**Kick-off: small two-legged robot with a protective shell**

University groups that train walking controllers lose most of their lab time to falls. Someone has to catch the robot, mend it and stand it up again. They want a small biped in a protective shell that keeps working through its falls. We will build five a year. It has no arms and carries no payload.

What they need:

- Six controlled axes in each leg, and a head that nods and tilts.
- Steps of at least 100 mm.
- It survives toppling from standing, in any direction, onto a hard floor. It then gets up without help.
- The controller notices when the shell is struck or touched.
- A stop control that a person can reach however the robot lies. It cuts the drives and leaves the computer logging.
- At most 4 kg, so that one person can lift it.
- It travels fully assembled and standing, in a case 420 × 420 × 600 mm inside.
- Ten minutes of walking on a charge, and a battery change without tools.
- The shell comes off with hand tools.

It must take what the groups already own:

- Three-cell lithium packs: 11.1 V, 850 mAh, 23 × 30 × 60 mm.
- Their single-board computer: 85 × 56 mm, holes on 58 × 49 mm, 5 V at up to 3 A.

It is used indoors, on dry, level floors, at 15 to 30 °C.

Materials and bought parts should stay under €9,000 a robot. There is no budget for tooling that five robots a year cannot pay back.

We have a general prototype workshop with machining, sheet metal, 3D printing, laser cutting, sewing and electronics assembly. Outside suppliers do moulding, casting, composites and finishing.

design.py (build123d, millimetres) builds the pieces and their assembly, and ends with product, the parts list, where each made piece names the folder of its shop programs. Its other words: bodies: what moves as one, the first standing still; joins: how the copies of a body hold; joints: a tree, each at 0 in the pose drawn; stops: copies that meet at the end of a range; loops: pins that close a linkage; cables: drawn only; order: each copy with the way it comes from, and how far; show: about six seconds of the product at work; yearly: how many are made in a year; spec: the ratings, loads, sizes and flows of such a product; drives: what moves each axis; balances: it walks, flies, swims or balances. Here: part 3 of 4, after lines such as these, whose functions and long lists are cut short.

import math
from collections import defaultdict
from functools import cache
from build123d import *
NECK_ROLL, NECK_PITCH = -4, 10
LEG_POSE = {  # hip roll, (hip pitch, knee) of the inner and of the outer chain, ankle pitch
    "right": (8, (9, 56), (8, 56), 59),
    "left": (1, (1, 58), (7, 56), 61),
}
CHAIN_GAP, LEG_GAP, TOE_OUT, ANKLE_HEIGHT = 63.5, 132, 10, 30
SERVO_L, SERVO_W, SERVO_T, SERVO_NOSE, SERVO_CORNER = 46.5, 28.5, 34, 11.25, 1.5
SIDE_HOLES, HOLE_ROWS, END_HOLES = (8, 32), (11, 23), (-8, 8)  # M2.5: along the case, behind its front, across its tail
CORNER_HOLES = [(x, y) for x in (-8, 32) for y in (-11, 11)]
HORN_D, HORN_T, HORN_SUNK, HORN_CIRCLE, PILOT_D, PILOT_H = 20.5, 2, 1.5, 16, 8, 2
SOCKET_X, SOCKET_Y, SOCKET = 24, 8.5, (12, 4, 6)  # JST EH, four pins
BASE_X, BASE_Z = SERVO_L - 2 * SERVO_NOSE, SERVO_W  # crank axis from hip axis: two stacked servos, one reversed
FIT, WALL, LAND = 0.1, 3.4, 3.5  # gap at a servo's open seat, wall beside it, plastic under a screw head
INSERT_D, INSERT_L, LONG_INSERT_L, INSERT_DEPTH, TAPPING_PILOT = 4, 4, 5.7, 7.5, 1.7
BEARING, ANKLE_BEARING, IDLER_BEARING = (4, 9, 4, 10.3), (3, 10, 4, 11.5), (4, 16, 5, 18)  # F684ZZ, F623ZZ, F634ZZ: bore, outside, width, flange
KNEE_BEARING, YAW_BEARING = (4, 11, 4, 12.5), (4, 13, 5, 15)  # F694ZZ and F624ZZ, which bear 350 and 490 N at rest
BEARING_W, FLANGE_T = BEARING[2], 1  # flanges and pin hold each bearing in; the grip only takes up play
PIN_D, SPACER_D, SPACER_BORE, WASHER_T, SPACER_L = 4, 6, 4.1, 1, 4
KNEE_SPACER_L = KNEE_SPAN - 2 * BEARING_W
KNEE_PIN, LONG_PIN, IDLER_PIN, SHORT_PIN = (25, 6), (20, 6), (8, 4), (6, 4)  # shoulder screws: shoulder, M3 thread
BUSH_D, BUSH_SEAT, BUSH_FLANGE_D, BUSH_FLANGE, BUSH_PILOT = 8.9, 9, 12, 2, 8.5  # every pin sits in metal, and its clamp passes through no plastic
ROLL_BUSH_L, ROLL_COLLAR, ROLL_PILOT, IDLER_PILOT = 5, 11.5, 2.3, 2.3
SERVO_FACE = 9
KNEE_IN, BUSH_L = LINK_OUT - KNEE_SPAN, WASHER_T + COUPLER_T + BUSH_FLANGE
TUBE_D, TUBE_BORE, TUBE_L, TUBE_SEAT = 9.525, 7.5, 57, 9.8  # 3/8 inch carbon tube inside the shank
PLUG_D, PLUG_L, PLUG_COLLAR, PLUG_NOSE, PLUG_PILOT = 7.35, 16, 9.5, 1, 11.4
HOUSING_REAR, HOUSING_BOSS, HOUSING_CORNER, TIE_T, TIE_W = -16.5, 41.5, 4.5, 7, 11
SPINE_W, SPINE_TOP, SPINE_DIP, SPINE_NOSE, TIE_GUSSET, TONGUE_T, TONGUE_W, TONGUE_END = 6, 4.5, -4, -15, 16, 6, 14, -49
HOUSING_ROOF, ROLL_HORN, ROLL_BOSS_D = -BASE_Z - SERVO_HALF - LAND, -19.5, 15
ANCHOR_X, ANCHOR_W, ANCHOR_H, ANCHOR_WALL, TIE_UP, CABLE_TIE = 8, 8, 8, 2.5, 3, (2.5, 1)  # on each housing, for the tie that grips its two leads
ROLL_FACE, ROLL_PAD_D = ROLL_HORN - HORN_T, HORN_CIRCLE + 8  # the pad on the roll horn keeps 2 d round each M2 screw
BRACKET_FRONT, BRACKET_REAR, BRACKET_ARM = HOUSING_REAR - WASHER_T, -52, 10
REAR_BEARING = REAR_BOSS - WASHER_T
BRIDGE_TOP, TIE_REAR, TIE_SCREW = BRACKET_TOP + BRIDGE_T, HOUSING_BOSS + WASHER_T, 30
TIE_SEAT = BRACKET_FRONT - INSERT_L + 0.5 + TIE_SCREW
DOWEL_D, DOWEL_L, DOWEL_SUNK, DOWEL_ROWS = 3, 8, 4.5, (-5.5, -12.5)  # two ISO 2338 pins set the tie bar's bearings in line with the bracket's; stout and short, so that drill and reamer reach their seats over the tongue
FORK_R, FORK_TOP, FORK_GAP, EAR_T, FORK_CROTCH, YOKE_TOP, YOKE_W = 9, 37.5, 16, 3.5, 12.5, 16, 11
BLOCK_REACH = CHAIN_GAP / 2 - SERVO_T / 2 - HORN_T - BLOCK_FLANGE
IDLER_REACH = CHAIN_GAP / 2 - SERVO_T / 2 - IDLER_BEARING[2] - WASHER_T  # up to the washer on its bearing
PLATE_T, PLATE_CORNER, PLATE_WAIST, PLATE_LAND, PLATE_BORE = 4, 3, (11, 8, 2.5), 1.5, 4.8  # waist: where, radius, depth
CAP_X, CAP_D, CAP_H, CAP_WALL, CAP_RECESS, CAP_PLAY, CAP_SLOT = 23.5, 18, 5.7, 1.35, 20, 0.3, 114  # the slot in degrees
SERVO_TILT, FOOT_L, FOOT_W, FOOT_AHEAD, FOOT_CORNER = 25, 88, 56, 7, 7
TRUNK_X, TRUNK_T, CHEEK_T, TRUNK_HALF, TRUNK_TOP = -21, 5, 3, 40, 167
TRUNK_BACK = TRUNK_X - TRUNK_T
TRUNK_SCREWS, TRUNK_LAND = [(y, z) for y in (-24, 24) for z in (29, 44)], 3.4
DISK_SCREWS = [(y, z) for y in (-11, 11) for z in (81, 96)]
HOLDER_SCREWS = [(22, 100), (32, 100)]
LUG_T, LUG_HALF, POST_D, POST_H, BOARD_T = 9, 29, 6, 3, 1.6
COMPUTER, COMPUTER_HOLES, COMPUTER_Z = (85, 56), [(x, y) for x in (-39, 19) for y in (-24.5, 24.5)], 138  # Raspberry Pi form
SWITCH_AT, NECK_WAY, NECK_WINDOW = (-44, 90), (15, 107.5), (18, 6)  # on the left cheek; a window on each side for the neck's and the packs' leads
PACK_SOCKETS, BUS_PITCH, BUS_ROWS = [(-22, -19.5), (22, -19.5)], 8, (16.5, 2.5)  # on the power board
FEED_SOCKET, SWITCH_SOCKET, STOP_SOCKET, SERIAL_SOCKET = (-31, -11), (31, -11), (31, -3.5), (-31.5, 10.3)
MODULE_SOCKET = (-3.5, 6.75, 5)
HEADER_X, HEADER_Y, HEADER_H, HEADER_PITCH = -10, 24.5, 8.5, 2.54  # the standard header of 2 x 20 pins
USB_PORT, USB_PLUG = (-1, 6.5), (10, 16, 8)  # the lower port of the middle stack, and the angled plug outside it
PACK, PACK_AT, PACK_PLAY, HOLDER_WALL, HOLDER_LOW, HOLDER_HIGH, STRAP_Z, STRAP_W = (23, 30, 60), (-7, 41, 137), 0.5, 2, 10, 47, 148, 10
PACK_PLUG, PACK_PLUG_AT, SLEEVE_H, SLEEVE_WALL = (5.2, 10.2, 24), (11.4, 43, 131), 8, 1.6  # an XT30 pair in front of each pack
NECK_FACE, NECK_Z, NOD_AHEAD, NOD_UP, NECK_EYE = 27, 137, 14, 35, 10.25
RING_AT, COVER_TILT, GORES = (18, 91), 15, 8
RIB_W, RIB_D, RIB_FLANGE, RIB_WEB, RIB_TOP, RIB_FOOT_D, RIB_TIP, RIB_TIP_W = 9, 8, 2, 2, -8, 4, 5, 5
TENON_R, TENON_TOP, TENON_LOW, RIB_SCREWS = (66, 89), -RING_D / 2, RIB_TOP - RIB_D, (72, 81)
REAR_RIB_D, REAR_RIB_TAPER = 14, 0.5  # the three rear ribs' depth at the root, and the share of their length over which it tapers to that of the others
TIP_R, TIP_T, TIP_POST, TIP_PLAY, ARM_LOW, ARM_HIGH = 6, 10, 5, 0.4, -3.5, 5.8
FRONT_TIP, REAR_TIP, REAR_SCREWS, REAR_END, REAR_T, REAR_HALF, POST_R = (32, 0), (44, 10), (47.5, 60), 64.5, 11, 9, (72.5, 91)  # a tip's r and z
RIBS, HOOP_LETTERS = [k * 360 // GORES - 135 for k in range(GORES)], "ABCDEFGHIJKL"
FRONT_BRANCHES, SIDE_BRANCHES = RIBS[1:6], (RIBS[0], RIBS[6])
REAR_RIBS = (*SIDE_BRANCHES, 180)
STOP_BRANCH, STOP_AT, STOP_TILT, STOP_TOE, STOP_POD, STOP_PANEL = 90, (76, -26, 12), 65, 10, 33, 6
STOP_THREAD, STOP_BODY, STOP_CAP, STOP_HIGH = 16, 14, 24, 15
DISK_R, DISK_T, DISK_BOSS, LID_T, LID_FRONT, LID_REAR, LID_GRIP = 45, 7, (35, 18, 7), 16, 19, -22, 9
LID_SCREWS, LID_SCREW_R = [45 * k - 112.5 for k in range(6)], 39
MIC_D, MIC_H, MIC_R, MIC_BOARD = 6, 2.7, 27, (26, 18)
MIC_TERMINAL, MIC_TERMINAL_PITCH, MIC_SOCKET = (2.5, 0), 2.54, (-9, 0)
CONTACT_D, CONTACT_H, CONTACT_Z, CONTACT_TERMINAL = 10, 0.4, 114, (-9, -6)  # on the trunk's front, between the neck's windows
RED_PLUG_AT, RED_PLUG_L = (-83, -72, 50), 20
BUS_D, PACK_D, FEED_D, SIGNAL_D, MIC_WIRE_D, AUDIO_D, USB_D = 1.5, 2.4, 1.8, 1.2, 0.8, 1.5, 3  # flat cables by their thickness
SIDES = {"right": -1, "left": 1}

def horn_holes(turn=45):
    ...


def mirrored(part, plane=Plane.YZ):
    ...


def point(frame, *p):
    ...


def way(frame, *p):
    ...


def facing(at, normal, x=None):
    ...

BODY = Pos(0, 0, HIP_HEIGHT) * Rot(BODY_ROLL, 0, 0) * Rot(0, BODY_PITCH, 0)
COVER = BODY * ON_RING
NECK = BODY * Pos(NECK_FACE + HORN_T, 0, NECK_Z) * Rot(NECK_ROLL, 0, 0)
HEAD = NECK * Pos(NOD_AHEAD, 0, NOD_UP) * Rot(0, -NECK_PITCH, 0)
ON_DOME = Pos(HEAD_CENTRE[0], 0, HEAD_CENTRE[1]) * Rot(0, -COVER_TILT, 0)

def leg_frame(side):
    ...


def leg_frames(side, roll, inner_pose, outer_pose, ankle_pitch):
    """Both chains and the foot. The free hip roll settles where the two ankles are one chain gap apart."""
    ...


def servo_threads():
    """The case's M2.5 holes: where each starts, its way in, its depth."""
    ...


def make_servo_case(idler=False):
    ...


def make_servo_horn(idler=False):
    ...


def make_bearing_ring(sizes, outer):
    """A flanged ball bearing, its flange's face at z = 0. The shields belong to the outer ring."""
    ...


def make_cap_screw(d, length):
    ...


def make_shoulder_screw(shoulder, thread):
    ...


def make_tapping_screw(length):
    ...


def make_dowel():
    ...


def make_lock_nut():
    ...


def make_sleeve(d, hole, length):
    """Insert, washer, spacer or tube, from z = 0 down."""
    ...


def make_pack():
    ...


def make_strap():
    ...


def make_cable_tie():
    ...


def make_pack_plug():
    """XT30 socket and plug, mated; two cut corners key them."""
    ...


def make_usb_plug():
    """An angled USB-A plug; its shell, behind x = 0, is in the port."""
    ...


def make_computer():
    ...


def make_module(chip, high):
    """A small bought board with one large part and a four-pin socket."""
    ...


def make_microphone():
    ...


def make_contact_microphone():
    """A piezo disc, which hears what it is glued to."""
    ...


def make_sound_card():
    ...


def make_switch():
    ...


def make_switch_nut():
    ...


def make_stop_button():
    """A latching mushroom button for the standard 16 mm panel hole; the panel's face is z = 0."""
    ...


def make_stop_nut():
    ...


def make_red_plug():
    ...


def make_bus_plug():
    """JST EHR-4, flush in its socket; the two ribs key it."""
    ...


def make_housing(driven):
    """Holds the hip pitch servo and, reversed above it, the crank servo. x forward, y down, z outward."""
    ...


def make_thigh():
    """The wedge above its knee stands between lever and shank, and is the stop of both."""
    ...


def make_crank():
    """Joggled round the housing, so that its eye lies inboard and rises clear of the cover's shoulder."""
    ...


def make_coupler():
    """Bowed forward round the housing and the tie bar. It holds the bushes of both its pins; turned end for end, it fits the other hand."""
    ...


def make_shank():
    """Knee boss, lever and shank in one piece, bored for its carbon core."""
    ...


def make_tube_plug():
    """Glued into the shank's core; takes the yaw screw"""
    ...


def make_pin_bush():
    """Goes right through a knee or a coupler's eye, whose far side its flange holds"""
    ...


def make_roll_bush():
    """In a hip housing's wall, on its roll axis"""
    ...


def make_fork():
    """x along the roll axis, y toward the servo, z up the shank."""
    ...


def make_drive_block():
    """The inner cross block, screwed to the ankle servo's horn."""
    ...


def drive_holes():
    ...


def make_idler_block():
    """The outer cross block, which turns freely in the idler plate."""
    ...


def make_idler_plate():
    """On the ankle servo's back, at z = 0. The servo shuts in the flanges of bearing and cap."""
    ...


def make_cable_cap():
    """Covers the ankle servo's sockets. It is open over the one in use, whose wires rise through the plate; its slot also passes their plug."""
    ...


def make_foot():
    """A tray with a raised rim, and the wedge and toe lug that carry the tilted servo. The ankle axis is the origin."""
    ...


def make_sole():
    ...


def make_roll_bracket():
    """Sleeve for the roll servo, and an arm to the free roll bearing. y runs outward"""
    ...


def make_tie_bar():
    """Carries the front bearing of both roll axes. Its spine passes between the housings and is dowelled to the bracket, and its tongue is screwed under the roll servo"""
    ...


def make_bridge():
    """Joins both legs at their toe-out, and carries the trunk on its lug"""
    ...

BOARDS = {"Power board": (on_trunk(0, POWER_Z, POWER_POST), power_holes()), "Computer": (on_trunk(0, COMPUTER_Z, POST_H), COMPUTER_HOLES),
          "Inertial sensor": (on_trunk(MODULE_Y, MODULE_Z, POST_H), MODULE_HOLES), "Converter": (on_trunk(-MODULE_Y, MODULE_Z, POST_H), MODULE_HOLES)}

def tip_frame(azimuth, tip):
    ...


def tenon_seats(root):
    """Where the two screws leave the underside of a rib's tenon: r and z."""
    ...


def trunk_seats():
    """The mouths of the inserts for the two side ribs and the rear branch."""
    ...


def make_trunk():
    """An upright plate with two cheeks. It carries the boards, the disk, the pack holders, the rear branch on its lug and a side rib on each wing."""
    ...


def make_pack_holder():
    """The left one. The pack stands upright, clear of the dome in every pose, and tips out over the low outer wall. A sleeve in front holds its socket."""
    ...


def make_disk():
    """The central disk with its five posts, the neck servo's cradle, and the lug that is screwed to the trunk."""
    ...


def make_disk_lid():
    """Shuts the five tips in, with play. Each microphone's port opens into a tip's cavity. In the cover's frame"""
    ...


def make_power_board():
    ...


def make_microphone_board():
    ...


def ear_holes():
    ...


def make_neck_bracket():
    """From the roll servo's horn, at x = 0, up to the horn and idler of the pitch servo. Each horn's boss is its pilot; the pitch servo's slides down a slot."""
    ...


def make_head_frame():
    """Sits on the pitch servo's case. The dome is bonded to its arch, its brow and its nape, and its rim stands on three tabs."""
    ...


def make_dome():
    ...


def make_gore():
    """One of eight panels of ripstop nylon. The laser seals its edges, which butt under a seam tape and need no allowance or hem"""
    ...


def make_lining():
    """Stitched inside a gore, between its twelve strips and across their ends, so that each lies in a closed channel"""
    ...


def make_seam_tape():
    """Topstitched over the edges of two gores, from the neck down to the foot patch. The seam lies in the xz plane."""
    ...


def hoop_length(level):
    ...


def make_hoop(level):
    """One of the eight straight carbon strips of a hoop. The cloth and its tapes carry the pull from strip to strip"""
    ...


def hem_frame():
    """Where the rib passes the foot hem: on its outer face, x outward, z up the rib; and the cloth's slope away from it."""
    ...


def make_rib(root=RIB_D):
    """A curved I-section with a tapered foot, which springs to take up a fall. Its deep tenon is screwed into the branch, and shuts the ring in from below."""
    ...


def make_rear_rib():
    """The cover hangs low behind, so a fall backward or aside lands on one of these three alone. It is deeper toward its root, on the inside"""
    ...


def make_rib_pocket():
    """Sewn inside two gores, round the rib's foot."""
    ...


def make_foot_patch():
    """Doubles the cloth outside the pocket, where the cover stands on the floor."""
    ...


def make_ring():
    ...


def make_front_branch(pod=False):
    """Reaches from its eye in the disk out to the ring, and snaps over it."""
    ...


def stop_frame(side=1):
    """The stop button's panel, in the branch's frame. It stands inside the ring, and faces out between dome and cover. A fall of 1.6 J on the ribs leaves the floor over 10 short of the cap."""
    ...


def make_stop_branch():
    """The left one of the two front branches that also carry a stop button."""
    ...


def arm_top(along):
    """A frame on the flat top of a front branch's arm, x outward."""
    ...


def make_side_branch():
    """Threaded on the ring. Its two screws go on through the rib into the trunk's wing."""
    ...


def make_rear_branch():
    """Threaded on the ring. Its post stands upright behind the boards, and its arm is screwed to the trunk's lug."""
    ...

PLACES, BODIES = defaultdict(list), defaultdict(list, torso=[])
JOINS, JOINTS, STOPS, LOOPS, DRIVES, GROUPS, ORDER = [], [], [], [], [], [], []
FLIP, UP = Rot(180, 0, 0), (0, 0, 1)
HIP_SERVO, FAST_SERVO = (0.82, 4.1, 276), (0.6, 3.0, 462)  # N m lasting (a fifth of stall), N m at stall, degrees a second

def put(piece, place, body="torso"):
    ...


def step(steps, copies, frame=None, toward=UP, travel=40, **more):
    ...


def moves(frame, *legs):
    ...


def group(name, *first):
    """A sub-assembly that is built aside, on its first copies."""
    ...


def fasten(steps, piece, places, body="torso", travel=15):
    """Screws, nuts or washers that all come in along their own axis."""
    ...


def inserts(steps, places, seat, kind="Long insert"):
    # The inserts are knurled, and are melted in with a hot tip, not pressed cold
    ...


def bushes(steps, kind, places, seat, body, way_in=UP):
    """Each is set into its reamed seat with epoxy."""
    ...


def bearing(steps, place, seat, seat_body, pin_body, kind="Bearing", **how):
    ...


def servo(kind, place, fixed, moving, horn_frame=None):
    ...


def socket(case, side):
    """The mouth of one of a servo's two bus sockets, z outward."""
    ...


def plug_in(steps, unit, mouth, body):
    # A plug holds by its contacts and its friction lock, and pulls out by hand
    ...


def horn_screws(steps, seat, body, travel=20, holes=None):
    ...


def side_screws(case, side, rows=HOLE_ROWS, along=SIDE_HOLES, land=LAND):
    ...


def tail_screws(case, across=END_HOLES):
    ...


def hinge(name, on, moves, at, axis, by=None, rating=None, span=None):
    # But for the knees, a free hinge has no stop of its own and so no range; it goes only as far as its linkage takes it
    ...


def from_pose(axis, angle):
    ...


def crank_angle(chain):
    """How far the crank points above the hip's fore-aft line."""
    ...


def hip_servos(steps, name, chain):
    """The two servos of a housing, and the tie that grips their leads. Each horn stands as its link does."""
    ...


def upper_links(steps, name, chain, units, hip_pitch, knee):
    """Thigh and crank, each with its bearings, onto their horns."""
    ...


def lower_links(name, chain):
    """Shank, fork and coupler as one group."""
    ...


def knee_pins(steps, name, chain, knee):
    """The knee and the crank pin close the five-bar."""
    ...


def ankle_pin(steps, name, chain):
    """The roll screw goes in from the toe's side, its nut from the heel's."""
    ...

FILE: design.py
def build_foot(name, side, foot, inner, outer, ankle_pitch):
    """The foot with its servo, horn inward, and both cross blocks."""
    body = f"{name} foot"
    case = foot * Rot(0, SERVO_TILT, 0) * facing((0, -side * SERVO_T / 2, 0), (0, -side, 0), (1, 0, 0))
    plate = case * Pos(0, 0, -SERVO_T) * FLIP
    copy = put("Idler plate", plate, body)
    own = group(f"{name} idler", copy)
    bearing(own, plate * FLIP, copy, body, f"{name} outer block", "Idler bearing")
    step(own, put("Washer", plate * Pos(0, 0, IDLER_BEARING[2] + WASHER_T), f"{name} outer block"), plate)
    step(own, put("Idler block", outer["block"], f"{name} outer block"), plate)
    fasten(own, "Idler pin", [plate * FLIP], f"{name} outer block")
    cap = put("Cable cap", plate * Pos(CAP_X, 0, 0) * Rot(0, 0, 180 if side > 0 else 0), body)
    step(own, cap, plate, (0, 0, -1), 15)
    JOINS.append([cap, copy, "glue"])
    unit = servo("Ankle servo", case, body, f"{name} inner block", inner["block"] * facing((0, CHAIN_GAP / 2 - SERVO_T / 2, 0), (0, -1, 0), (1, 0, 0)) * Rot(0, 0, 22.5))
    own = group(f"{name} ankle", *unit)
    plug_in(own, unit, socket(case, side), body)
    step(own, f"@{name} idler", plate, travel=20)
    fasten(own, "Screw M2.5x6", [plate * Pos(x, y, PLATE_LAND) for x, y in CORNER_HOLES], body)
    step(own, put("Drive block", inner["block"], f"{name} inner block"), case, travel=20)
    fasten(own, "Screw M2x6", [inner["block"] * facing((x, BLOCK_REACH, z), (0, -1, 0)) for x, z in drive_holes()], f"{name} inner block", 30)
    copy = put("Foot", foot, body)
    own = group(body, copy)
    step(own, f"@{name} ankle", case, (0, side, 0))
    fasten(own, "Screw M2.5x6", side_screws(case, -side, along=SIDE_HOLES[:1]), body, 20)
    fasten(own, "Screw M2.5x6", tail_screws(case, [side * END_HOLES[1]]), body)
    sole = put("Sole", foot * Pos(0, 0, -ANKLE_HEIGHT), body)
    step(own, sole, foot, (0, 0, -1), 10)
    JOINS.append([sole, copy, "glue"])
    left = way(foot, 0, 1, 0)
    hinge(f"{name} inner ankle roll", f"{name} inner fork", f"{name} inner block", inner["ankle"], way(inner["fork"], 1, 0, 0))
    hinge(f"{name} ankle pitch", f"{name} inner block", body, foot.position, -left, unit, FAST_SERVO, from_pose("ankle pitch", ankle_pitch))
    hinge(f"{name} idler", body, f"{name} outer block", foot.position, left)
    for ear in (-1, 1):  # the bearing in each ear of the outer fork closes the leg's loop
        LOOPS.append({"between": [f"{name} outer fork", f"{name} outer block"], "at": list(point(outer["fork"], ear * (FORK_GAP / 2 + 1), 0, 0)), "axis": list(way(outer["fork"], 1, 0, 0))})
    return plate


def build_leg(name, side):
    roll, inner_pose, outer_pose, ankle_pitch = LEG_POSE[name]
    inner, outer, foot = leg_frames(side, *LEG_POSE[name])
    bracket = BODY * leg_frame(side) * (FLIP if side < 0 else Location())
    ahead = lambda x, y: bracket * facing((x, y, 0), (1, 0, 0), (0, 1, 0))
    housings = {}
    for kind, chain in (("inner", inner), ("outer", outer)):
        frame, out, body = chain["housing"], chain["out"], f"{name} {kind} hip"
        chain["copy"] = copy = put(f"{name.capitalize()} {kind} housing", frame, body)
        housings[kind] = group(body, copy)
        bushes(housings[kind], "Roll bush", [frame * facing((out * TIE_REAR, 0, 0), (out, 0, 0))], copy, body)
    bushes(housings["outer"], "Roll bush", [frame * facing((out * REAR_BEARING, 0, 0), (-out, 0, 0))], copy, body)
    outer_units = hip_servos(housings["outer"], f"{name} outer", outer)
    copy = put("Tie bar", BODY * leg_frame(side))
    tie = group(f"{name} tie", copy)
    dowels = [BODY * leg_frame(side) * facing((BRACKET_FRONT + DOWEL_SUNK, 0, z), (-1, 0, 0)) for z in DOWEL_ROWS]
    JOINS.extend([dowel, copy, "press"] for dowel in fasten(tie, "Dowel", dowels, travel=45))
    for kind, k in (("inner", -1), ("outer", 1)):
        bearing(tie, ahead(TIE_REAR, k * CHAIN_GAP / 2) * FLIP, copy, "torso", f"{name} {kind} hip")
    copy = put("Roll bracket", bracket)
    steps, case = group(f"{name} leg", copy), ahead(ROLL_FACE, -CHAIN_GAP / 2)
    inserts(steps, [ahead(BRACKET_FRONT, 0)], copy, "Insert")
    bearing(steps, ahead(REAR_BEARING, CHAIN_GAP / 2), copy, "torso", f"{name} outer hip")
    horn = inner["housing"] * facing((inner["out"] * ROLL_FACE, 0, 0), (inner["out"], 0, 0), (0, 1, 0))
    unit = servo("Hip servo", case, "torso", f"{name} inner hip", horn)
    step(steps, unit, case, (0, 0, -1))
    fasten(steps, "Screw M2.5x6", side_screws(case, -side, along=SIDE_HOLES[:1]))
    plug_in(steps, unit, socket(case, side), "torso")
    step(steps, f"@{name} inner hip", case, travel=20)
    horn_screws(steps, horn * Pos(0, 0, HORN_T + LAND), f"{name} inner hip", 70)
    inner_units = hip_servos(steps, f"{name} inner", inner)
    step(steps, f"@{name} outer hip", case, travel=80)
    fasten(steps, "Short pin", [ahead(REAR_BEARING - BEARING_W, CHAIN_GAP / 2) * FLIP], f"{name} outer hip", 25)
    step(steps, f"@{name} tie", case, travel=100)
    fasten(steps, "Screw M2.5x12", side_screws(case, -side, along=SIDE_HOLES[1:], land=FIT + WALL + TONGUE_T), travel=20)
    fasten(steps, "Screw M3x30", [ahead(TIE_SEAT, 0)], travel=TIE_SCREW + TIE_REAR + TIE_T)
    for kind, k in (("inner", -1), ("outer", 1)):
        fasten(steps, "Short pin", [ahead(TIE_REAR + BEARING_W, k * CHAIN_GAP / 2)], f"{name} {kind} hip")
    forward = way(case, *UP)
    hinge(f"{name} hip roll", "torso", f"{name} inner hip", inner["housing"].position, forward, unit, HIP_SERVO, from_pose("hip roll", roll))
    hinge(f"{name} free roll", "torso", f"{name} outer hip", outer["housing"].position, forward)
    upper_links(steps, f"{name} inner", inner, inner_units, *inner_pose)
    lower_links(f"{name} inner", inner)
    step(steps, f"@{name} inner shank", inner["housing"], (inner["out"], 0, 0), 220)
    knee_pins(steps, f"{name} inner", inner, inner_pose[1])
    plate = build_foot(name, side, foot, inner, outer, ankle_pitch)
    step(steps, f"@{name} foot", inner["block"], (0, 0, -1), 60)
    ankle_pin(steps, f"{name} inner", inner)
    lower_links(f"{name} outer", outer)
    step(steps, f"@{name} outer shank", outer["block"], (0, -1, 0), 70)
    ankle_pin(steps, f"{name} outer", outer)
    upper_links(steps, f"{name} outer", outer, outer_units, *outer_pose)
    knee_pins(steps, f"{name} outer", outer, outer_pose[1])
    return {"inner": inner, "outer": outer, "plate": plate, "roll servo": case, "foot": foot}


def from_behind(holes, x=TRUNK_BACK):
    return [BODY * facing((x, y, z), (-1, 0, 0)) for y, z in holes]


def mount_board(name):
    frame, holes = BOARDS[name]
    fasten(ORDER, name, [BODY * frame], travel=70)
    fasten(ORDER, "Tapping screw 6.5", [BODY * frame * Pos(x, y, BOARD_T) for x, y in holes], travel=25)


def build_trunk():
    step(ORDER, "@right leg")
    step(ORDER, "@left leg", BODY, (0, 1, 0), 200)
    copy = put("Pelvis bridge", BODY)
    inserts(group("bridge", copy), from_behind(TRUNK_SCREWS, TRUNK_X), copy)
    step(ORDER, "@bridge", BODY, travel=60)
    for name, side in SIDES.items():
        fasten(ORDER, "Screw M2.5x10", side_screws(LEGS[name]["roll servo"], side, land=FIT + WALL + LAND))
    copy = put("Trunk", BODY)
    own = group("trunk", copy)
    inserts(own, [BODY * seat for seat in trunk_seats()], copy)
    JOINS.extend([disc, copy, "glue"] for disc in fasten(own, "Contact microphone", [CONTACT]))
    step(ORDER, "@trunk", BODY, (-1, 0, 0), 60)
    fasten(ORDER, "Screw M3x10", from_behind(TRUNK_SCREWS, TRUNK_X - TRUNK_LAND), travel=30)
    copy = put("Neck disk", BODY)
    own = group("disk", copy)
    inserts(own, from_behind(DISK_SCREWS, TRUNK_X), copy)
    inserts(own, [BODY * tip_frame(azimuth, (LID_SCREW_R, FRONT_TIP[1] - DISK_T)) * FLIP for azimuth in LID_SCREWS], copy)
    unit = servo("Neck servo", ROLL_CASE, "torso", "neck", NECK * facing((-HORN_T, 0, 0), (1, 0, 0), (0, 1, 0)))
    step(own, unit, BODY, travel=50)
    plug_in(own, unit, socket(ROLL_CASE, -1), "torso")
    fasten(own, "Screw M2.5x6", tail_screws(ROLL_CASE), travel=25)
    for side in (-1, 1):
        fasten(own, "Screw M2.5x6", side_screws(ROLL_CASE, side, HOLE_ROWS[:1], SIDE_HOLES[:1]))
    step(ORDER, "@disk", BODY, (1, 0, 0), 100)
    fasten(ORDER, "Screw M3x10", from_behind(DISK_SCREWS), travel=40)
    for name in ("Power board", "Inertial sensor", "Converter"):
        mount_board(name)
    hinge("neck roll", "torso", "neck", NECK.position, way(BODY, 1, 0, 0), unit, FAST_SERVO, from_pose("neck roll", NECK_ROLL))


def around(azimuth):
    return COVER * Rot(0, 0, azimuth)


def build_skin():
    """The lantern is finished on the bench: gores with their strips and linings, then tapes, pockets and patches, and last the ribs."""
    gores, skin, inside = [], [], (-1, 0, -0.6)
    GROUPS.append({"group": "skin", "steps": skin})
    for azimuth in RIBS:
        frame = around(azimuth + 180 / GORES)
        gores.append(put("Gore", frame))
        own, strips, lining = group(f"gore {len(gores)}", gores[-1]), [put(f"Hoop {letter}", frame) for letter in HOOP_LETTERS], put("Lining", frame)
        step(own, strips, frame, inside, 20)
        step(own, lining, frame, inside, 20)
        JOINS.extend([copy, gores[-1], "sew"] for copy in [lining, *strips])  # the stitches run round each strip, not through it
        step(skin, f"@gore {len(gores)}", *([frame, (1, 0, 0), 60] if skin else []))
    for k, azimuth in enumerate(RIBS):
        hem = around(azimuth) * hem_frame()[0]
        for piece, place, toward in (("Seam tape", around(azimuth), (1, 0, 0.6)), ("Rib pocket", hem, (-1, 0, 0)), ("Foot patch", hem, (1, 0, 0))):
            copy = put(piece, place)
            step(skin, copy, place, toward, 12)
            JOINS.extend([[copy, gores[k], "sew"], [copy, gores[k - 1], "sew"]])
    for k, azimuth in enumerate(RIBS):
        piece, root = ("Rear rib", REAR_RIB_D) if azimuth in REAR_RIBS else ("Rib", RIB_D)
        rib, pocket = put(piece, around(azimuth)), f"Rib pocket-{k + 1}"
        own = group(f"rib {k + 1}", rib)
        if azimuth not in SIDE_BRANCHES:
            inserts(own, [around(azimuth) * Pos(r, 0, low) * FLIP for r, low in tenon_seats(root)], rib)
        step(skin, f"@rib {k + 1}", along=pocket)
        JOINS.append([rib, pocket, "linked"])  # the rib's foot is tucked through its pocket


def build_cover():
    """The skin is lowered over the trunk; ring and branches are set down on its ribs afterward, and come off first."""
    build_skin()
    step(ORDER, "@skin", COVER, travel=330)
    ring, branches = put("Top ring", around(180)), {}
    own = group("ring", ring)
    for azimuth in (*SIDE_BRANCHES, 180):
        branches[azimuth] = put("Rear branch" if azimuth == 180 else "Side branch", around(azimuth))
        JOINS.append([ring, branches[azimuth], "glue" if azimuth == 180 else "linked"])  # the rear branch closes the ring
    step(own, list(branches.values()), along=ring)
    step(ORDER, "@ring", COVER, travel=140)
    inner, outer = RIB_SCREWS
    rib_screws = lambda azimuths, r: [around(azimuth) * Pos(r, 0, TENON_TOP + LAND) for azimuth in azimuths]
    fasten(ORDER, "Screw M3x25", rib_screws(SIDE_BRANCHES, inner), travel=35)
    fasten(ORDER, "Screw M3x30", rib_screws(SIDE_BRANCHES, outer), travel=40)
    fasten(ORDER, "Screw M3x25", rib_screws([180], outer), travel=50)
    fasten(ORDER, "Screw M3x16", [around(180) * Pos(r, 0, REAR_TIP[1] + REAR_T) for r in REAR_SCREWS], travel=20)
    for azimuth in FRONT_BRANCHES:
        name = {-STOP_BRANCH: "right", STOP_BRANCH: "left"}.get(azimuth)
        branches[azimuth] = copy = put(f"{name.capitalize()} stop branch" if name else "Front branch", around(azimuth))
        JOINS.append([copy, ring, "snap"])
        if name:
            own, copy, stop = group(f"{name} stop", copy), f"@{name} stop", STOP[SIDES[name]]
            fasten(own, "Stop switch", [stop], travel=20)
            step(own, put("Stop nut", stop * Pos(0, 0, -STOP_PANEL) * FLIP), stop, (0, 0, -1), 15)
        step(ORDER, copy, path=moves(around(azimuth), (0, 0, TIP_T - TENON_LOW), (100, 0, 0)))
    lid = put("Disk lid", COVER)
    own = group("lid", lid)
    JOINS.extend([mic, lid, "glue"] for mic in fasten(own, "Microphone", [COVER * Pos(0, y, FRONT_TIP[1] + LID_T - MIC_H) for y in (-MIC_R, MIC_R)]))
    step(ORDER, "@lid", path=moves(COVER, (0, 0, TIP_T + 0.8), (100, 0, 0)))
    fasten(ORDER, "Screw M3x16", [around(azimuth) * Pos(LID_SCREW_R, 0, FRONT_TIP[1] + LID_GRIP) for azimuth in LID_SCREWS]
           + rib_screws((*FRONT_BRANCHES, 180), inner) + rib_screws(FRONT_BRANCHES, outer), travel=35)
    for piece, place, azimuth in (("Microphone board", MIC_BOARD_AT, 0), ("Sound card", SOUND_CARD_AT, 45)):
        copy = put(piece, place)
        step(ORDER, copy, place, travel=15)
        JOINS.append([copy, branches[azimuth], "glue"])  # on double-sided foam tape, which peels off


def build_top():
    """Switch, packs and computer, which stand above the cover and under the dome."""
    step(ORDER, put("Power switch", SWITCH), path=moves(SWITCH, (0, 0, -15.2)) + moves(BODY, (0, 0, 70)))
    fasten(ORDER, "Switch nut", [SWITCH])
    for name, side in SIDES.items():
        copy = put(f"{name.capitalize()} pack holder", BODY)
        own = group(f"{name} holder", copy)
        inserts(own, from_behind([(side * y, z) for y, z in HOLDER_SCREWS], TRUNK_X), copy)
        JOINS.append([*fasten(own, "Pack plug", [at_pack(side, PACK_PLUG_AT)], travel=30), copy, "glue"])  # only the socket is glued; both halves are drawn as one
        step(ORDER, f"@{name} holder", BODY, travel=80)
        fasten(ORDER, "Screw M3x10", from_behind([(side * y, z) for y, z in HOLDER_SCREWS]), travel=30)
        pack, shift = put("Pack", at_pack(side, PACK_AT)), (PACK_PLAY + HOLDER_WALL) / 2
        step(ORDER, pack, BODY, travel=70)
        strap = put("Strap", at_pack(side, (PACK_AT[0] + shift, PACK_AT[1] - shift, STRAP_Z)))
        step(ORDER, strap, in_place="wound")
        JOINS.extend([[strap, copy, "tie"], [strap, pack, "tie"]])
    mount_board("Computer")
    plug = put("USB plug", USB_AT)
    step(ORDER, plug, USB_AT, (1, 0, 0), 15)
    JOINS.append([plug, "Computer-1", "press"])  # held by the port's springs
    step(ORDER, put("Red plug", RED_PLUG), RED_PLUG)  # it hangs on its four leads; both halves are drawn as one


def build_head():
    step(ORDER, put("Neck bracket", NECK, "neck"), NECK, (1, 0, 0), 40)
    horn_screws(ORDER, NECK * facing((LAND, 0, 0), (1, 0, 0), (0, 1, 0)), "neck", 30)
    frame = put("Head frame", HEAD, "head")
    own = group("head", frame)
    unit = servo("Neck servo", NOD_CASE, "head", "neck", NECK * facing((NOD_AHEAD, -SERVO_T / 2, NOD_UP), (0, -1, 0), (1, 0, 0)))
    step(own, unit, HEAD, (0, 0, -1), 50)
    plug_in(own, unit, socket(NOD_CASE, 1), "head")
    fasten(own, "Screw M2.5x6", side_screws(NOD_CASE, -1), "head", 45)
    fasten(own, "Screw M2.5x6", tail_screws(NOD_CASE, END_HOLES[1:]), "head")
    step(ORDER, "@head", NECK, travel=110)
    for side in (-1, 1):
        seat = NECK * facing((NOD_AHEAD, side * (SERVO_T / 2 + HORN_T + LAND), NOD_UP), (0, side, 0), (1, 0, 0))
        horn_screws(ORDER, seat, "neck", holes=[(x, -side * z) for x, z in ear_holes()])
    dome = put("Dome", HEAD * ON_DOME, "head")
    step(ORDER, dome, HEAD * ON_DOME, travel=110)
    JOINS.append([dome, frame, "glue"])  # foam-safe adhesive; for service, head and bracket come off together by the four screws of the roll horn
    hinge("neck pitch", "neck", "head", HEAD.position, way(NECK, 0, -1, 0), unit, FAST_SERVO, from_pose("neck pitch", NECK_PITCH))


def at_pack(side, at):
    return BODY * Pos(at[0], side * at[1], at[2])


ROLL_CASE = BODY * facing((NECK_FACE, 0, NECK_Z), (1, 0, 0), (0, 0, -1))
NOD_CASE = HEAD * facing((0, -SERVO_T / 2, 0), (0, -1, 0), (-1, 0, 0))
SWITCH = BODY * facing((SWITCH_AT[0], TRUNK_HALF, SWITCH_AT[1]), (0, 1, 0), (0, 0, 1))
STOP = {side: around(side * STOP_BRANCH) * stop_frame(side) for side in SIDES.values()}
MIC_BOARD_AT, SOUND_CARD_AT = COVER * arm_top(8), around(45) * arm_top(8)
CONTACT = BODY * facing((TRUNK_X, 0, CONTACT_Z), (1, 0, 0), (0, 1, 0))
USB_AT = BODY * BOARDS["Computer"][0] * Pos(COMPUTER[0] / 2 + 2, *USB_PORT)
RED_PLUG = BODY * facing(RED_PLUG_AT, (-2, -1, 2), (1, -4, -1))
LEGS = {name: build_leg(name, side) for name, side in SIDES.items()}
build_trunk()
build_cover()
build_top()
build_head()


# ================================================================ wiring
def end(frame, x=0, y=0, z=0, along=UP, body="torso"):
    """Where a cable leaves a terminal, and which way."""
    return body, point(frame, x, y, z), way(frame, *along)


def via(frame, *points, body="torso"):
    return [(body, point(frame, *p), None) for p in points]


def cable(d, colour, *route):
    """From terminal to terminal. Between them it heads from each point's neighbour to the other."""
    places = [p for _, p, _ in route]
    ways = [route[0][2], *[given or ((c - b).normalized() + (b - a).normalized()).normalized() for a, (_, b, given), c in zip(places, route[1:], places[2:])], -route[-1][2]]
    return {"d": d, "finish": f"{colour} rubber", "through": [[body, list(p), list(w)] for (body, p, _), w in zip(route, ways)]}


def on_board(name, x, y, high=0):
    return end(BODY * BOARDS[name][0], x, y, BOARD_T + high)


def bus_socket(k, row, x=0):
    return on_board("Power board", k * BUS_PITCH, BUS_ROWS[row] + x)


def header_pin(number):
    """The odd pins are the inner row."""
    column, row = divmod(number - 1, 2)
    return on_board("Computer", HEADER_X + (column - 9.5) * HEADER_PITCH, HEADER_Y + (row - 0.5) * HEADER_PITCH, HEADER_H)


def module_pin(name, x):
    return on_board(name, MODULE_SOCKET[0] + x, *MODULE_SOCKET[1:])


def leg_cables(name, side):
    leg, found = LEGS[name], []
    body = lambda *points: via(BODY, *[(x, side * y, z) for x, y, z in points])
    hip = lambda *points: via(BODY * leg_frame(side), *[(x, side * y, z) for x, y, z in points])
    for k, kind, y in ((1, "outer", 10), (2, "inner", 4)):
        chain, on = leg[kind], f"{name} {kind} hip"
        inside = lambda x, down, off, along=(0, 1, 0): end(chain["housing"], chain["out"] * x, down, SERVO_FACE - SERVO_T - off, along, on)
        for row, link, x, (mouth_x, mouth_y) in ((0, "crank", -1.5, (BASE_X - SOCKET_X, SOCKET_Y - BASE_Z)), (1, "thigh", 1.5, (SOCKET_X, -SOCKET_Y))):
            z, tied = 42 - 4 * k + 2 * row, [inside(ANCHOR_X + x, down, BUS_D / 2) for down in (HOUSING_ROOF - ANCHOR_H, HOUSING_ROOF)]
            found.append(cable(BUS_D, "black", bus_socket(side * k, row), *body((-55 + 2 * k, 8 * k + 14, z), (-52 + 2 * k, 46, z)), *hip((-34, y, z - 1), (-18, y, z + 16)),
                               inside(ANCHOR_X - 9, HOUSING_ROOF - ANCHOR_H - 8 - x, BUS_D, (chain["out"], 0, 0)), *tied, inside(mouth_x, mouth_y - 5, 5), end(chain[link + " socket"], body=on)))
    found.append(cable(BUS_D, "black", bus_socket(side * 3, 0), *body((-46, 30, 30), (-62, 42, 22)), *hip((-66, -8, 13)), end(socket(leg["roll servo"], side))))
    between = lambda link, ahead, down, y: via(leg["outer"][link], (side * ahead, down, y - CHAIN_GAP / 2), body=f"{name} outer {link}")
    for core in range(4):  # the ankle's four wires hang free
        x, slack = 2.5 * core - 3.75, (0, 2, 13, 15)[core]
        cap = lambda y, z, along=UP: end(leg["plate"], SOCKET_X + x, -side * y, z, along, f"{name} foot")
        found.append(cable(BUS_D, "black", bus_socket(side * 3, 1, x), *body((-54, 29, 44 - x), (-68 - x, 44, 26)), *hip((-72, x - 2, 0), (-58, x - 2, -32), (-10, x, -44)), *between("thigh", 4, 85, x),
                           *between("shank", 12 + slack, 40, x + 2), *between("shank", 20 + slack, 72 - slack / 2, x + 15), cap(SOCKET_Y + 6, PLATE_T + 2.3, (0, side, 0)), cap(SOCKET_Y, 0)))
    (x, y, z), top = PACK_PLUG_AT, PACK_AT[2] + PACK[2] / 2
    for colour, k in (("red", -1), ("black", 1)):
        found += [cable(PACK_D, colour, end(at_pack(side, (PACK_AT[0], y + 2.5 * k, top))), end(at_pack(side, ((PACK_AT[0] + x) / 2, y + 2.5 * k, top + 9)), along=(1, 0, 0)),
                        end(at_pack(side, (x, y + 2.5 * k, top)), along=(0, 0, -1)), end(at_pack(side, (x, y + 2.5 * k, z + PACK_PLUG[2])))),
                  cable(PACK_D, colour, end(at_pack(side, (x, y + 2.5 * k, z)), along=(0, 0, -1)), *body((x + 2, 30, 117 - 2 * k), (6, 21.2, 113 - 1.5 * k), (-12, 20.3, 109.5 - 1.5 * k)),
                        end(at_pack(side, (TRUNK_X - 2, NECK_WAY[0] + 3.5 + 1.5 * k, NECK_WAY[1])), along=(-1, 0, 0)), *body((-42, 20 + 1.5 * k, 101), (-52, 21 + 2.5 * k, 80)),
                        on_board("Power board", PACK_SOCKETS[side > 0][0] + 2.5 * k * side, PACK_SOCKETS[0][1]))]
    return found


def trunk_cables():
    window = lambda side: end(BODY, TRUNK_X - 2, side * (NECK_WAY[0] - 4), NECK_WAY[1], (1, 0, 0))
    rise = lambda side, z: via(BODY, (-45, side * 7, z), (-47, side * 13, 62), (-49, side * 13, 86), (-40, side * 12, 104))
    found = [cable(BUS_D, "black", bus_socket(0, 1), *rise(-1, 49), window(-1), end(socket(ROLL_CASE, -1))),
             cable(BUS_D, "black", bus_socket(0, 0), *rise(1, 39), window(1), *via(BODY, (-14, 11, 118), (-13, 12, 144)), *via(HEAD, (-36, 22, -20), body="head"), end(socket(NOD_CASE, 1), body="head")),
             cable(BUS_D, "grey", on_board("Power board", *SERIAL_SOCKET), *via(BODY, (-44, -32, 46), (-48, -29, 62), (-49, -26, 84), (-47, -25, 102)), header_pin(10)),
             cable(SIGNAL_D, "grey", module_pin("Inertial sensor", 0), *via(BODY, (-43, 19, 84), (-47, 15, 104), (-48, 0, 114), (-48, -22, 119)), header_pin(3))]
    for k, colour in ((-1, "red"), (1, "black")):
        found += [cable(SIGNAL_D, colour, on_board("Power board", SWITCH_SOCKET[0], SWITCH_SOCKET[1] + k), *via(BODY, (-43, 29, 65 - k), (-45, 17 - k, 82)), end(SWITCH, 4 * k, 0, -16, (0, 0, -1))),
                  cable(SIGNAL_D, colour, on_board("Power board", STOP_SOCKET[0], STOP_SOCKET[1] + k), *via(BODY, (-45, 33, 60 - k), (-53 + k, 33, 82), (-48 + k, 30, 100), (-35 + k, 40, 107), (-22, 60 + k, 101), (16, 52 + k, 103.5)),
                        *via(STOP[1], (-6, 3 + 2 * k, -26 + k)), end(STOP[1], 0, 2 * k, -STOP_BODY, (0, 0, -1))),
                  cable(SIGNAL_D, colour, on_board("Power board", -STOP_SOCKET[0], STOP_SOCKET[1] + k), *via(BODY, (-44, -34.5, 61 - k), (-50 - k, -34.5, 74), (-43 - k, -34.5, 97), (-35 - k, -40, 106), (-22, -60 - k, 101), (16, -52 - k, 103.5)),
                        *via(STOP[-1], (-6, -3 - 2 * k, -26 + k)), end(STOP[-1], 0, -2 * k, -STOP_BODY, (0, 0, -1))),
                  cable(SIGNAL_D, colour, on_board("Power board", FEED_SOCKET[0], FEED_SOCKET[1] + k), *via(BODY, (-43, -32 + k, 69)), module_pin("Converter", k - 2.5)),
                  cable(FEED_D, colour, module_pin("Converter", 2.5 + k), *via(BODY, (-51, -28 + k, 82), (-64 - k, -39, 86), (-64 - k, -68, 80), (-68 + k, -89, 60 + k), (-76 + k, -91, 49 + k)), end(RED_PLUG, RED_PLUG_L / 2, 1.3 * k, 0, (1, 0, 0))),
                  cable(FEED_D, colour, end(RED_PLUG, -RED_PLUG_L / 2, 1.3 * k, 0, (-1, 0, 0)), *via(BODY, (-84 + k, -54, 62 + k), (-75 + k, -47, 80 + k), (-57, -32 + k, 88), (-47, -30 + k, 100)), header_pin(5 + k))]
    for side, colour in ((-1, "red"), (1, "orange")):
        for k in (-1, 1):
            top = FRONT_TIP[1] + LID_T
            found.append(cable(MIC_WIRE_D, colour if k < 0 else "black", end(COVER, 0, side * MIC_R + 1.2 * k, top + 0.4),
                               *via(COVER, (10, side * 29 + k, top + 4), (36, side * 22 + k, top + 3), (62, side * 17 + k, 16), (98 + 6 * k, side * 15, 13), (104 + 6 * k, side * 6, 14)),
                               end(MIC_BOARD_AT, MIC_TERMINAL[0], MIC_TERMINAL_PITCH * (side + k / 2), BOARD_T)))
    found.append(cable(SIGNAL_D, "grey", end(CONTACT, 0, 0, CONTACT_H), *via(BODY, (-14, -7, 122), (-11, -16, 125), (0, -20, 125), (28, -20, 122)), *via(COVER, (40, -13, 22), (60, -7, 18)),
                       end(MIC_BOARD_AT, *CONTACT_TERMINAL, BOARD_T)))
    return found + [cable(AUDIO_D, "black", end(MIC_BOARD_AT, *MIC_SOCKET, BOARD_T), *via(COVER, (68, 8, 21), (92, 36, 15), (88, 68, 11)), end(SOUND_CARD_AT, 17, -5, 5, (1, 0, 0))),
                    cable(USB_D, "black", end(SOUND_CARD_AT, -17, 0, 5, (-1, 0, 0)), *via(COVER, (27, 37, 20)), *via(BODY, (22, 55, 113), (-16, 63, 112), (-32, 54, 119)),
                          end(USB_AT, USB_PLUG[0] / 2, USB_PLUG[1] / 2, 0, (0, 1, 0)))]


def leg_move(name, inward, hip, knee, ankle_pitch):
    side, (roll, *drawn, ankle) = SIDES[name], LEG_POSE[name]
    move = {f"{name} hip roll": -side * inward - roll, f"{name} ankle pitch": ankle_pitch - ankle}
    for kind, chain, (pitch, _) in zip(("inner", "outer"), leg_frames(side, -side * inward, (hip, knee), (hip, knee), ankle_pitch), drawn):
        move[f"{name} {kind} hip pitch"] = hip - pitch
        move[f"{name} {kind} crank"] = round(crank_angle(chain) - crank_angle(LEGS[name][kind]), 1)
    return move


def show_step(right, left, roll, pitch, seconds):
    move = {"neck roll": roll, "neck pitch": pitch}
    for name, pose in (("right", right), ("left", left)):
        move |= leg_move(name, *pose) if pose else dict.fromkeys(leg_move(name, *TUCKED), 0)
    return {"move": move, "seconds": seconds}


SPREAD, TUCKED, CROUCHED, FOLDED = (0, 30, 86, 62), (3, 25, 84, 75), (5, 50, 108, 70), (7, 60, 138, 74)
SHOW = [show_step(*row) for row in (
    (SPREAD, None, 12, -6, 0.7), (SPREAD, TUCKED, 4, -10, 0.6), (None, TUCKED, -5, -6, 0.6), (TUCKED, TUCKED, 4, -10, 0.5), (CROUCHED, CROUCHED, 4, -16, 0.5),
    (FOLDED, FOLDED, 4, -22, 0.5), (CROUCHED, FOLDED, 10, -10, 0.5), (FOLDED, CROUCHED, -2, -10, 0.5), (CROUCHED, CROUCHED, 4, -10, 0.4), (TUCKED, TUCKED, 2, -4, 0.5),
    (None, None, 0, 0, 0.8))]


def copies(name, piece):
    return [place * piece for place in PLACES[name]]


if __name__ == "__main__":
    driven, free, shank, holder, stop = make_housing(True), make_housing(False), make_shank(), make_pack_holder(), make_stop_branch()
    assembly = Compound(children=[
        *copies("Dome", make_dome()),  # Dome
        *copies("Head frame", make_head_frame()),  # Head frame
        *copies("Neck bracket", make_neck_bracket()),  # Neck bracket
        *copies("Neck disk", make_disk()),  # Neck disk
        *copies("Disk lid", make_disk_lid()),  # Disk lid
        *copies("Trunk", make_trunk()),  # Trunk
        *copies("Pelvis bridge", make_bridge()),  # Pelvis bridge
        *copies("Left pack holder", holder),  # Left pack holder
        *copies("Right pack holder", mirrored(holder, Plane.XZ)),  # Right pack holder
        *copies("Top ring", make_ring()),  # Top ring
        *copies("Front branch", make_front_branch()),  # Front branch
        *copies("Left stop branch", stop),  # Left stop branch
        *copies("Right stop branch", mirrored(stop, Plane.XZ)),  # Right stop branch
        *copies("Side branch", make_side_branch()),  # Side branch
        *copies("Rear branch", make_rear_branch()),  # Rear branch
        *copies("Rib", make_rib()),  # Rib
        *copies("Rear rib", make_rear_rib()),  # Rear rib
        *copies("Gore", make_gore()),  # Gore
        *copies("Lining", make_lining()),  # Lining
        *copies("Seam tape", make_seam_tape()),  # Seam tape
        *copies("Rib pocket", make_rib_pocket()),  # Rib pocket

        *copies("Foot patch", make_foot_patch()),  # Foot patch
        *copies("Hoop A", make_hoop(0)),  # Hoop A
        *copies("Hoop B", make_hoop(1)),  # Hoop B
        *copies("Hoop C", make_hoop(2)),  # Hoop C
        *copies("Hoop D", make_hoop(3)),  # Hoop D
        *copies("Hoop E", make_hoop(4)),  # Hoop E
        *copies("Hoop F", make_hoop(5)),  # Hoop F
        *copies("Hoop G", make_hoop(6)),  # Hoop G
        *copies("Hoop H", make_hoop(7)),  # Hoop H
        *copies("Hoop I", make_hoop(8)),  # Hoop I
        *copies("Hoop J", make_hoop(9)),  # Hoop J
        *copies("Hoop K", make_hoop(10)),  # Hoop K
        *copies("Hoop L", make_hoop(11)),  # Hoop L
        *copies("Roll bracket", make_roll_bracket()),  # Roll bracket
        *copies("Tie bar", make_tie_bar()),  # Tie bar
        *copies("Right inner housing", driven),  # Right inner housing
        *copies("Left inner housing", mirrored(driven)),  # Left inner housing
        *copies("Left outer housing", free),  # Left outer housing
        *copies("Right outer housing", mirrored(free)),  # Right outer housing
        *copies("Thigh", make_thigh()),  # Thigh
        *copies("Crank", make_crank()),  # Crank
        *copies("Coupler", make_coupler()),  # Coupler
        *copies("Shank A", shank),  # Shank A
        *copies("Shank B", mirrored(shank)),  # Shank B
        *copies("Shank tube", make_sleeve(TUBE_D, TUBE_BORE, TUBE_L)),  # Shank tube
        *copies("Tube plug", make_tube_plug()),  # Tube plug
        *copies("Pin bush", make_pin_bush()),  # Pin bush
        *copies("Roll bush", make_roll_bush()),  # Roll bush
        *copies("Ankle fork", make_fork()),  # Ankle fork
        *copies("Drive block", make_drive_block()),  # Drive block
        *copies("Idler block", make_idler_block()),  # Idler block
        *copies("Idler plate", make_idler_plate()),  # Idler plate
        *copies("Cable cap", make_cable_cap()),  # Cable cap
        *copies("Foot", make_foot()),  # Foot
        *copies("Sole", make_sole()),  # Sole
        *copies("Spacer", make_sleeve(SPACER_D, SPACER_BORE, SPACER_L)),  # Spacer
        *copies("Knee spacer", make_sleeve(SPACER_D, SPACER_BORE, KNEE_SPACER_L)),  # Knee spacer
        *copies("Washer", make_sleeve(SPACER_D, SPACER_BORE, WASHER_T)),  # Washer
        *copies("Power board", make_power_board()),  # Power board
        *copies("Microphone board", make_microphone_board()),  # Microphone board
        *copies("Hip servo case", make_servo_case()),  # Hip servo case
        *copies("Hip servo horn", make_servo_horn()),  # Hip servo horn
        *copies("Ankle servo case", make_servo_case()),  # Ankle servo case
        *copies("Ankle servo horn", make_servo_horn()),  # Ankle servo horn
        *copies("Neck servo case", make_servo_case(idler=True)),  # Neck servo case
        *copies("Neck servo horn", make_servo_horn(idler=True)),  # Neck servo horn
        *copies("Bearing outer", make_bearing_ring(BEARING, True)),  # Bearing outer
        *copies("Bearing inner", make_bearing_ring(BEARING, False)),  # Bearing inner
        *copies("Ankle bearing outer", make_bearing_ring(ANKLE_BEARING, True)),  # Ankle bearing outer
        *copies("Ankle bearing inner", make_bearing_ring(ANKLE_BEARING, False)),  # Ankle bearing inner
        *copies("Idler bearing outer", make_bearing_ring(IDLER_BEARING, True)),  # Idler bearing outer
        *copies("Idler bearing inner", make_bearing_ring(IDLER_BEARING, False)),  # Idler bearing inner
        *copies("Knee bearing outer", make_bearing_ring(KNEE_BEARING, True)),  # Knee bearing outer
        *copies("Knee bearing inner", make_bearing_ring(KNEE_BEARING, False)),  # Knee bearing inner
        *copies("Yaw bearing outer", make_bearing_ring(YAW_BEARING, True)),  # Yaw bearing outer
        *copies("Yaw bearing inner", make_bearing_ring(YAW_BEARING, False)),  # Yaw bearing inner
        *copies("Computer", make_computer()),  # Computer
        *copies("Inertial sensor", make_module(6, 1.2)),  # Inertial sensor
        *copies("Converter", make_module(8, 4.5)),  # Converter
        *copies("Sound card", make_sound_card()),  # Sound card
        *copies("Microphone", make_microphone()),  # Microphone
        *copies("Contact microphone", make_contact_microphone()),  # Contact microphone
        *copies("Pack", make_pack()),  # Pack
        *copies("Strap", make_strap()),  # Strap
        *copies("Cable tie", make_cable_tie()),  # Cable tie
        *copies("Stop switch", make_stop_button()),  # Stop switch
        *copies("Stop nut", make_stop_nut()),  # Stop nut
        *copies("Power switch", make_switch()),  # Power switch
        *copies("Switch nut", make_switch_nut()),  # Switch nut
        *copies("Bus plug", make_bus_plug()),  # Bus plug
        *copies("Red plug", make_red_plug()),  # Red plug
        *copies("Pack plug", make_pack_plug()),  # Pack plug
        *copies("USB plug", make_usb_plug()),  # USB plug
        *copies("Knee pin", make_shoulder_screw(*KNEE_PIN)),  # Knee pin
        *copies("Long pin", make_shoulder_screw(*LONG_PIN)),  # Long pin
        *copies("Idler pin", make_shoulder_screw(*IDLER_PIN)),  # Idler pin
        *copies("Short pin", make_shoulder_screw(*SHORT_PIN)),  # Short pin
        *copies("Screw M2x6", make_cap_screw(2, 6)),  # Screw M2x6
        *copies("Screw M2.5x6", make_cap_screw(2.5, 6)),  # Screw M2.5x6
        *copies("Screw M2.5x10", make_cap_screw(2.5, 10)),  # Screw M2.5x10
        *copies("Screw M2.5x12", make_cap_screw(2.5, 12)),  # Screw M2.5x12
        *copies("Screw M3x10", make_cap_screw(3, 10)),  # Screw M3x10
        *copies("Screw M3x16", make_cap_screw(3, 16)),  # Screw M3x16
        *copies("Screw M3x25", make_cap_screw(3, 25)),  # Screw M3x25
        *copies("Screw M3x30", make_cap_screw(3, 30)),  # Screw M3x30
        *copies("Tapping screw 6.5", make_tapping_screw(6.5)),  # Tapping screw 6.5
        *copies("Dowel", make_dowel()),  # Dowel
        *copies("Lock nut", make_lock_nut()),  # Lock nut
        *copies("Insert", make_sleeve(INSERT_D, 3, INSERT_L)),  # Insert
        *copies("Long insert", make_sleeve(INSERT_D, 3, LONG_INSERT_L)),  # Long insert
    ])


def made(name, material, finish, **more):
    return {name: {"folder": name.lower().replace(" ", "_"), "material": material, "finish": finish, **more}}


def thread(d, pitch, start, along, length, male=False):
    return {"male": male, "d": d, "pitch": pitch, "from": list(start), "to": list(Vector(start) + Vector(along) * length)}


def pin_thread(pilot, length):
    return [thread(3, 0.5, (0, 0, -pilot), (0, 0, -1), length - pilot)]


def servo_unit(kind, name, grams, idler=False):
    faces = [(HORN_T, -1), (-SERVO_T - HORN_T, 1)][:1 + idler]
    return {f"{kind} case": {"bought": name, "finish": "#2b2b2d plastic", "grams": grams - 5, "threads": [thread(2.5, 0.45, *hole) for hole in servo_threads()]},
            f"{kind} horn": {"bought": name, "finish": "aluminium", "grams": 5,
                             "threads": [thread(2, 0.4, (x, y, z), (0, 0, way_in), HORN_T + HORN_SUNK) for z, way_in in faces for x, y in horn_holes(0) + horn_holes()]}}


def shoulder_screw(shoulder, length):
    """Black oxide, which lets no hydrogen into the hard steel and leaves the ground shoulder at its size."""
    return {"bought": f"shoulder screw 4 x {shoulder}, M3, class 12.9, black oxide, with locking patch, hexagon socket 2.5", "material": "alloy steel 42CrMo4", "finish": "blackened steel",
            "threads": [thread(3, 0.5, (0, 0, -shoulder), (0, 0, -1), length, True)]}


BLACK, CLOTH = "#1c1c1d plastic", "#2e2d30 fabric"
PIECES = {
    **made("Dome", "foam", "#f6f4ec foam"),
    **{k: v for name in ("Head frame", "Neck bracket", "Neck disk", "Disk lid", "Trunk", "Left pack holder", "Right pack holder", "Front branch", "Left stop branch", "Right stop branch", "Side branch", "Rear branch")
       for k, v in made(name, "PLA", BLACK).items()},
    **{k: v for name in ("Pelvis bridge", "Roll bracket", "Tie bar", "Right inner housing", "Left inner housing", "Right outer housing", "Left outer housing", "Thigh", "Crank",
                         "Coupler", "Shank A", "Shank B", "Drive block", "Cable cap", "Foot") for k, v in made(name, "ABS", BLACK).items()},
    **made("Rib", "PETG", "#e8e6e0 plastic"), **made("Rear rib", "PETG", "#e8e6e0 plastic"),
    **made("Top ring", "aluminium 5052-H32", "dark grey anodised aluminium"),
    **made("Gore", "fabric", CLOTH), **made("Lining", "fabric", CLOTH), **made("Rib pocket", "fabric", CLOTH), **made("Foot patch", "fabric", CLOTH),
    **made("Sole", "rubber", "black rubber"),
    **made("Ankle fork", "aluminium 6061-T6", "aluminium"), **made("Idler plate", "aluminium 6061-T6", "aluminium"),
    **made("Idler block", "aluminium 6061-T6", "aluminium", threads=[thread(3, 0.5, (0, IDLER_REACH - IDLER_PILOT, 0), (0, -1, 0), 4.5)]),
    **made("Tube plug", "aluminium 6061-T6", "aluminium", threads=pin_thread(PLUG_PILOT, PLUG_L + 2 * PLUG_NOSE)),
    **made("Pin bush", "aluminium 6061-T6", "aluminium", threads=pin_thread(BUSH_PILOT, BUSH_L)),
    **made("Roll bush", "stainless steel 303", "steel", threads=pin_thread(ROLL_PILOT, WASHER_T + ROLL_BUSH_L)),
    **made("Spacer", "aluminium 6061-T6", "aluminium"), **made("Knee spacer", "aluminium 6061-T6", "aluminium"), **made("Washer", "aluminium 6061-T6", "aluminium"),
    **made("Power board", "FR4", "green"), **made("Microphone board", "FR4", "green"),
    **{f"Hoop {letter}": {"bought": f"carbon fibre strip 6 x 0.8, cut {hoop_length(level)} long", "finish": "black plastic", "flexible": True, "grams": round(0.00744 * hoop_length(level), 2)}
       for level, letter in enumerate(HOOP_LETTERS)},
    "Seam tape": {"bought": "nylon binding tape 16 wide", "material": "fabric", "finish": CLOTH, "flexible": True, "grams": 1},
    "Shank tube": {"bought": "carbon fibre tube 9.525 x 7.5, 57 long", "finish": "black plastic", "grams": 2.4},
    **servo_unit("Hip servo", "bus servo XM430-W350, 353.5:1, 12 V 2.3 A, RS-485", 82),
    **servo_unit("Ankle servo", "bus servo XM430-W210, 212.6:1, 12 V 2.3 A, RS-485", 82),
    **servo_unit("Neck servo", "bus servo XM430-W210 with idler, 212.6:1, 12 V 2.3 A, RS-485", 85, True),
    **{f"{kind} {ring}": {"bought": name, "material": "bearing steel 100Cr6", "finish": "steel"}
       for kind, name in (("Bearing", "flanged ball bearing F684ZZ 4x9x4"), ("Ankle bearing", "flanged ball bearing F623ZZ 3x10x4"), ("Idler bearing", "flanged ball bearing F634ZZ 4x16x5"),
                          ("Knee bearing", "flanged ball bearing F694ZZ 4x11x4"), ("Yaw bearing", "flanged ball bearing F624ZZ 4x13x5"))
       for ring in ("outer", "inner")},
    "Computer": {"bought": "single-board computer 85 x 56, 5 V 3 A", "finish": "#1f6b3a plastic", "grams": 50},
    "Inertial sensor": {"bought": "nine-axis inertial sensor module 3.3 V", "finish": "#24408e plastic", "grams": 2},
    "Converter": {"bought": "step-down converter module 6-38 V to 5 V 5 A", "finish": "#1f6b3a plastic", "grams": 3},
    "Sound card": {"bought": "USB sound card 5 V, stereo microphone input", "finish": "white plastic", "grams": 7},
    "Microphone": {"bought": "electret microphone capsule 6 x 2.7", "finish": "aluminium", "grams": 0.2},
    "Contact microphone": {"bought": "piezo contact microphone disc 10 x 0.4", "finish": "nickel", "grams": 0.2},
    "Pack": {"bought": "lithium polymer battery pack 3S 11.1 V 850 mAh 75 C with balance lead", "finish": "#c9c6b8 plastic", "grams": 80},
    "Strap": {"bought": "hook-and-loop strap 10 wide", "material": "fabric", "finish": "black fabric", "flexible": True, "grams": 1},
    "Cable tie": {"bought": "cable tie 2.5 wide", "material": "PA6", "finish": "black plastic", "flexible": True, "grams": 0.1},
    "Stop switch": {"bought": "emergency stop button 16 mm, latching, turn to release, one normally closed contact 30 V 1 A", "finish": "#d8262c plastic", "grams": 11,
                    "threads": [thread(STOP_THREAD, 1, (0, 0, 0), (0, 0, -1), STOP_BODY - 4, True)]},
    "Stop nut": {"bought": "panel nut M16 x 1", "material": "brass C360", "finish": "nickel", "threads": [thread(STOP_THREAD, 1, (0, 0, 0), UP, 3)]},
    "Power switch": {"bought": "miniature toggle switch 28 V 5 A", "finish": "black plastic", "grams": 4, "threads": [thread(6, 0.75, (0, 0, -3), UP, 8, True)]},
    "Switch nut": {"bought": "panel nut M6 x 0.75", "material": "brass C360", "finish": "nickel", "threads": [thread(6, 0.75, (0, 0, 0), UP, 2)]},
    "Bus plug": {"bought": "JST EHR-4 plug housing with contacts, 3 A", "material": "PA6", "finish": "white plastic", "grams": 0.3},
    "Red plug": {"bought": "JST RCY two-pole plug and socket, 3 A", "material": "PA6", "finish": "#d8262c plastic", "grams": 0.8},
    "Pack plug": {"bought": "XT30 two-pole plug and socket, 15 A", "material": "PA6", "finish": "#e8b923 plastic", "grams": 2},
    "USB plug": {"bought": "angled USB-A plug, moulded on its cable", "material": "PVC", "finish": "black plastic", "grams": 3},
    "Knee pin": shoulder_screw(*KNEE_PIN), "Long pin": shoulder_screw(*LONG_PIN), "Idler pin": shoulder_screw(*IDLER_PIN), "Short pin": shoulder_screw(*SHORT_PIN),
    **{f"Screw {size}": {"bought": f"ISO4762 {size}"} for size in ("M2x6", "M2.5x6", "M2.5x10", "M2.5x12", "M3x10", "M3x16", "M3x25", "M3x30")},  # each with a plastic-safe threadlocker
    "Tapping screw 6.5": {"bought": "TAPPING 2.2x6.5"}, "Dowel": {"bought": f"ISO2338 {DOWEL_D}x{DOWEL_L}"},
    "Lock nut": {"bought": "ISO10511 M3"}, "Insert": {"bought": "INSERT M3x4"}, "Long insert": {"bought": "INSERT M3x5.7"},
}


def built_aside(steps):
    """Each group's steps go in just before the step that puts the group."""
    known, out = {"@" + g["group"]: g for g in GROUPS}, []
    for s in steps:
        if g := known.get(s["put"][0]):
            out.append({"group": g["group"], "steps": built_aside(g["steps"])})
        out.append(s)
    return out
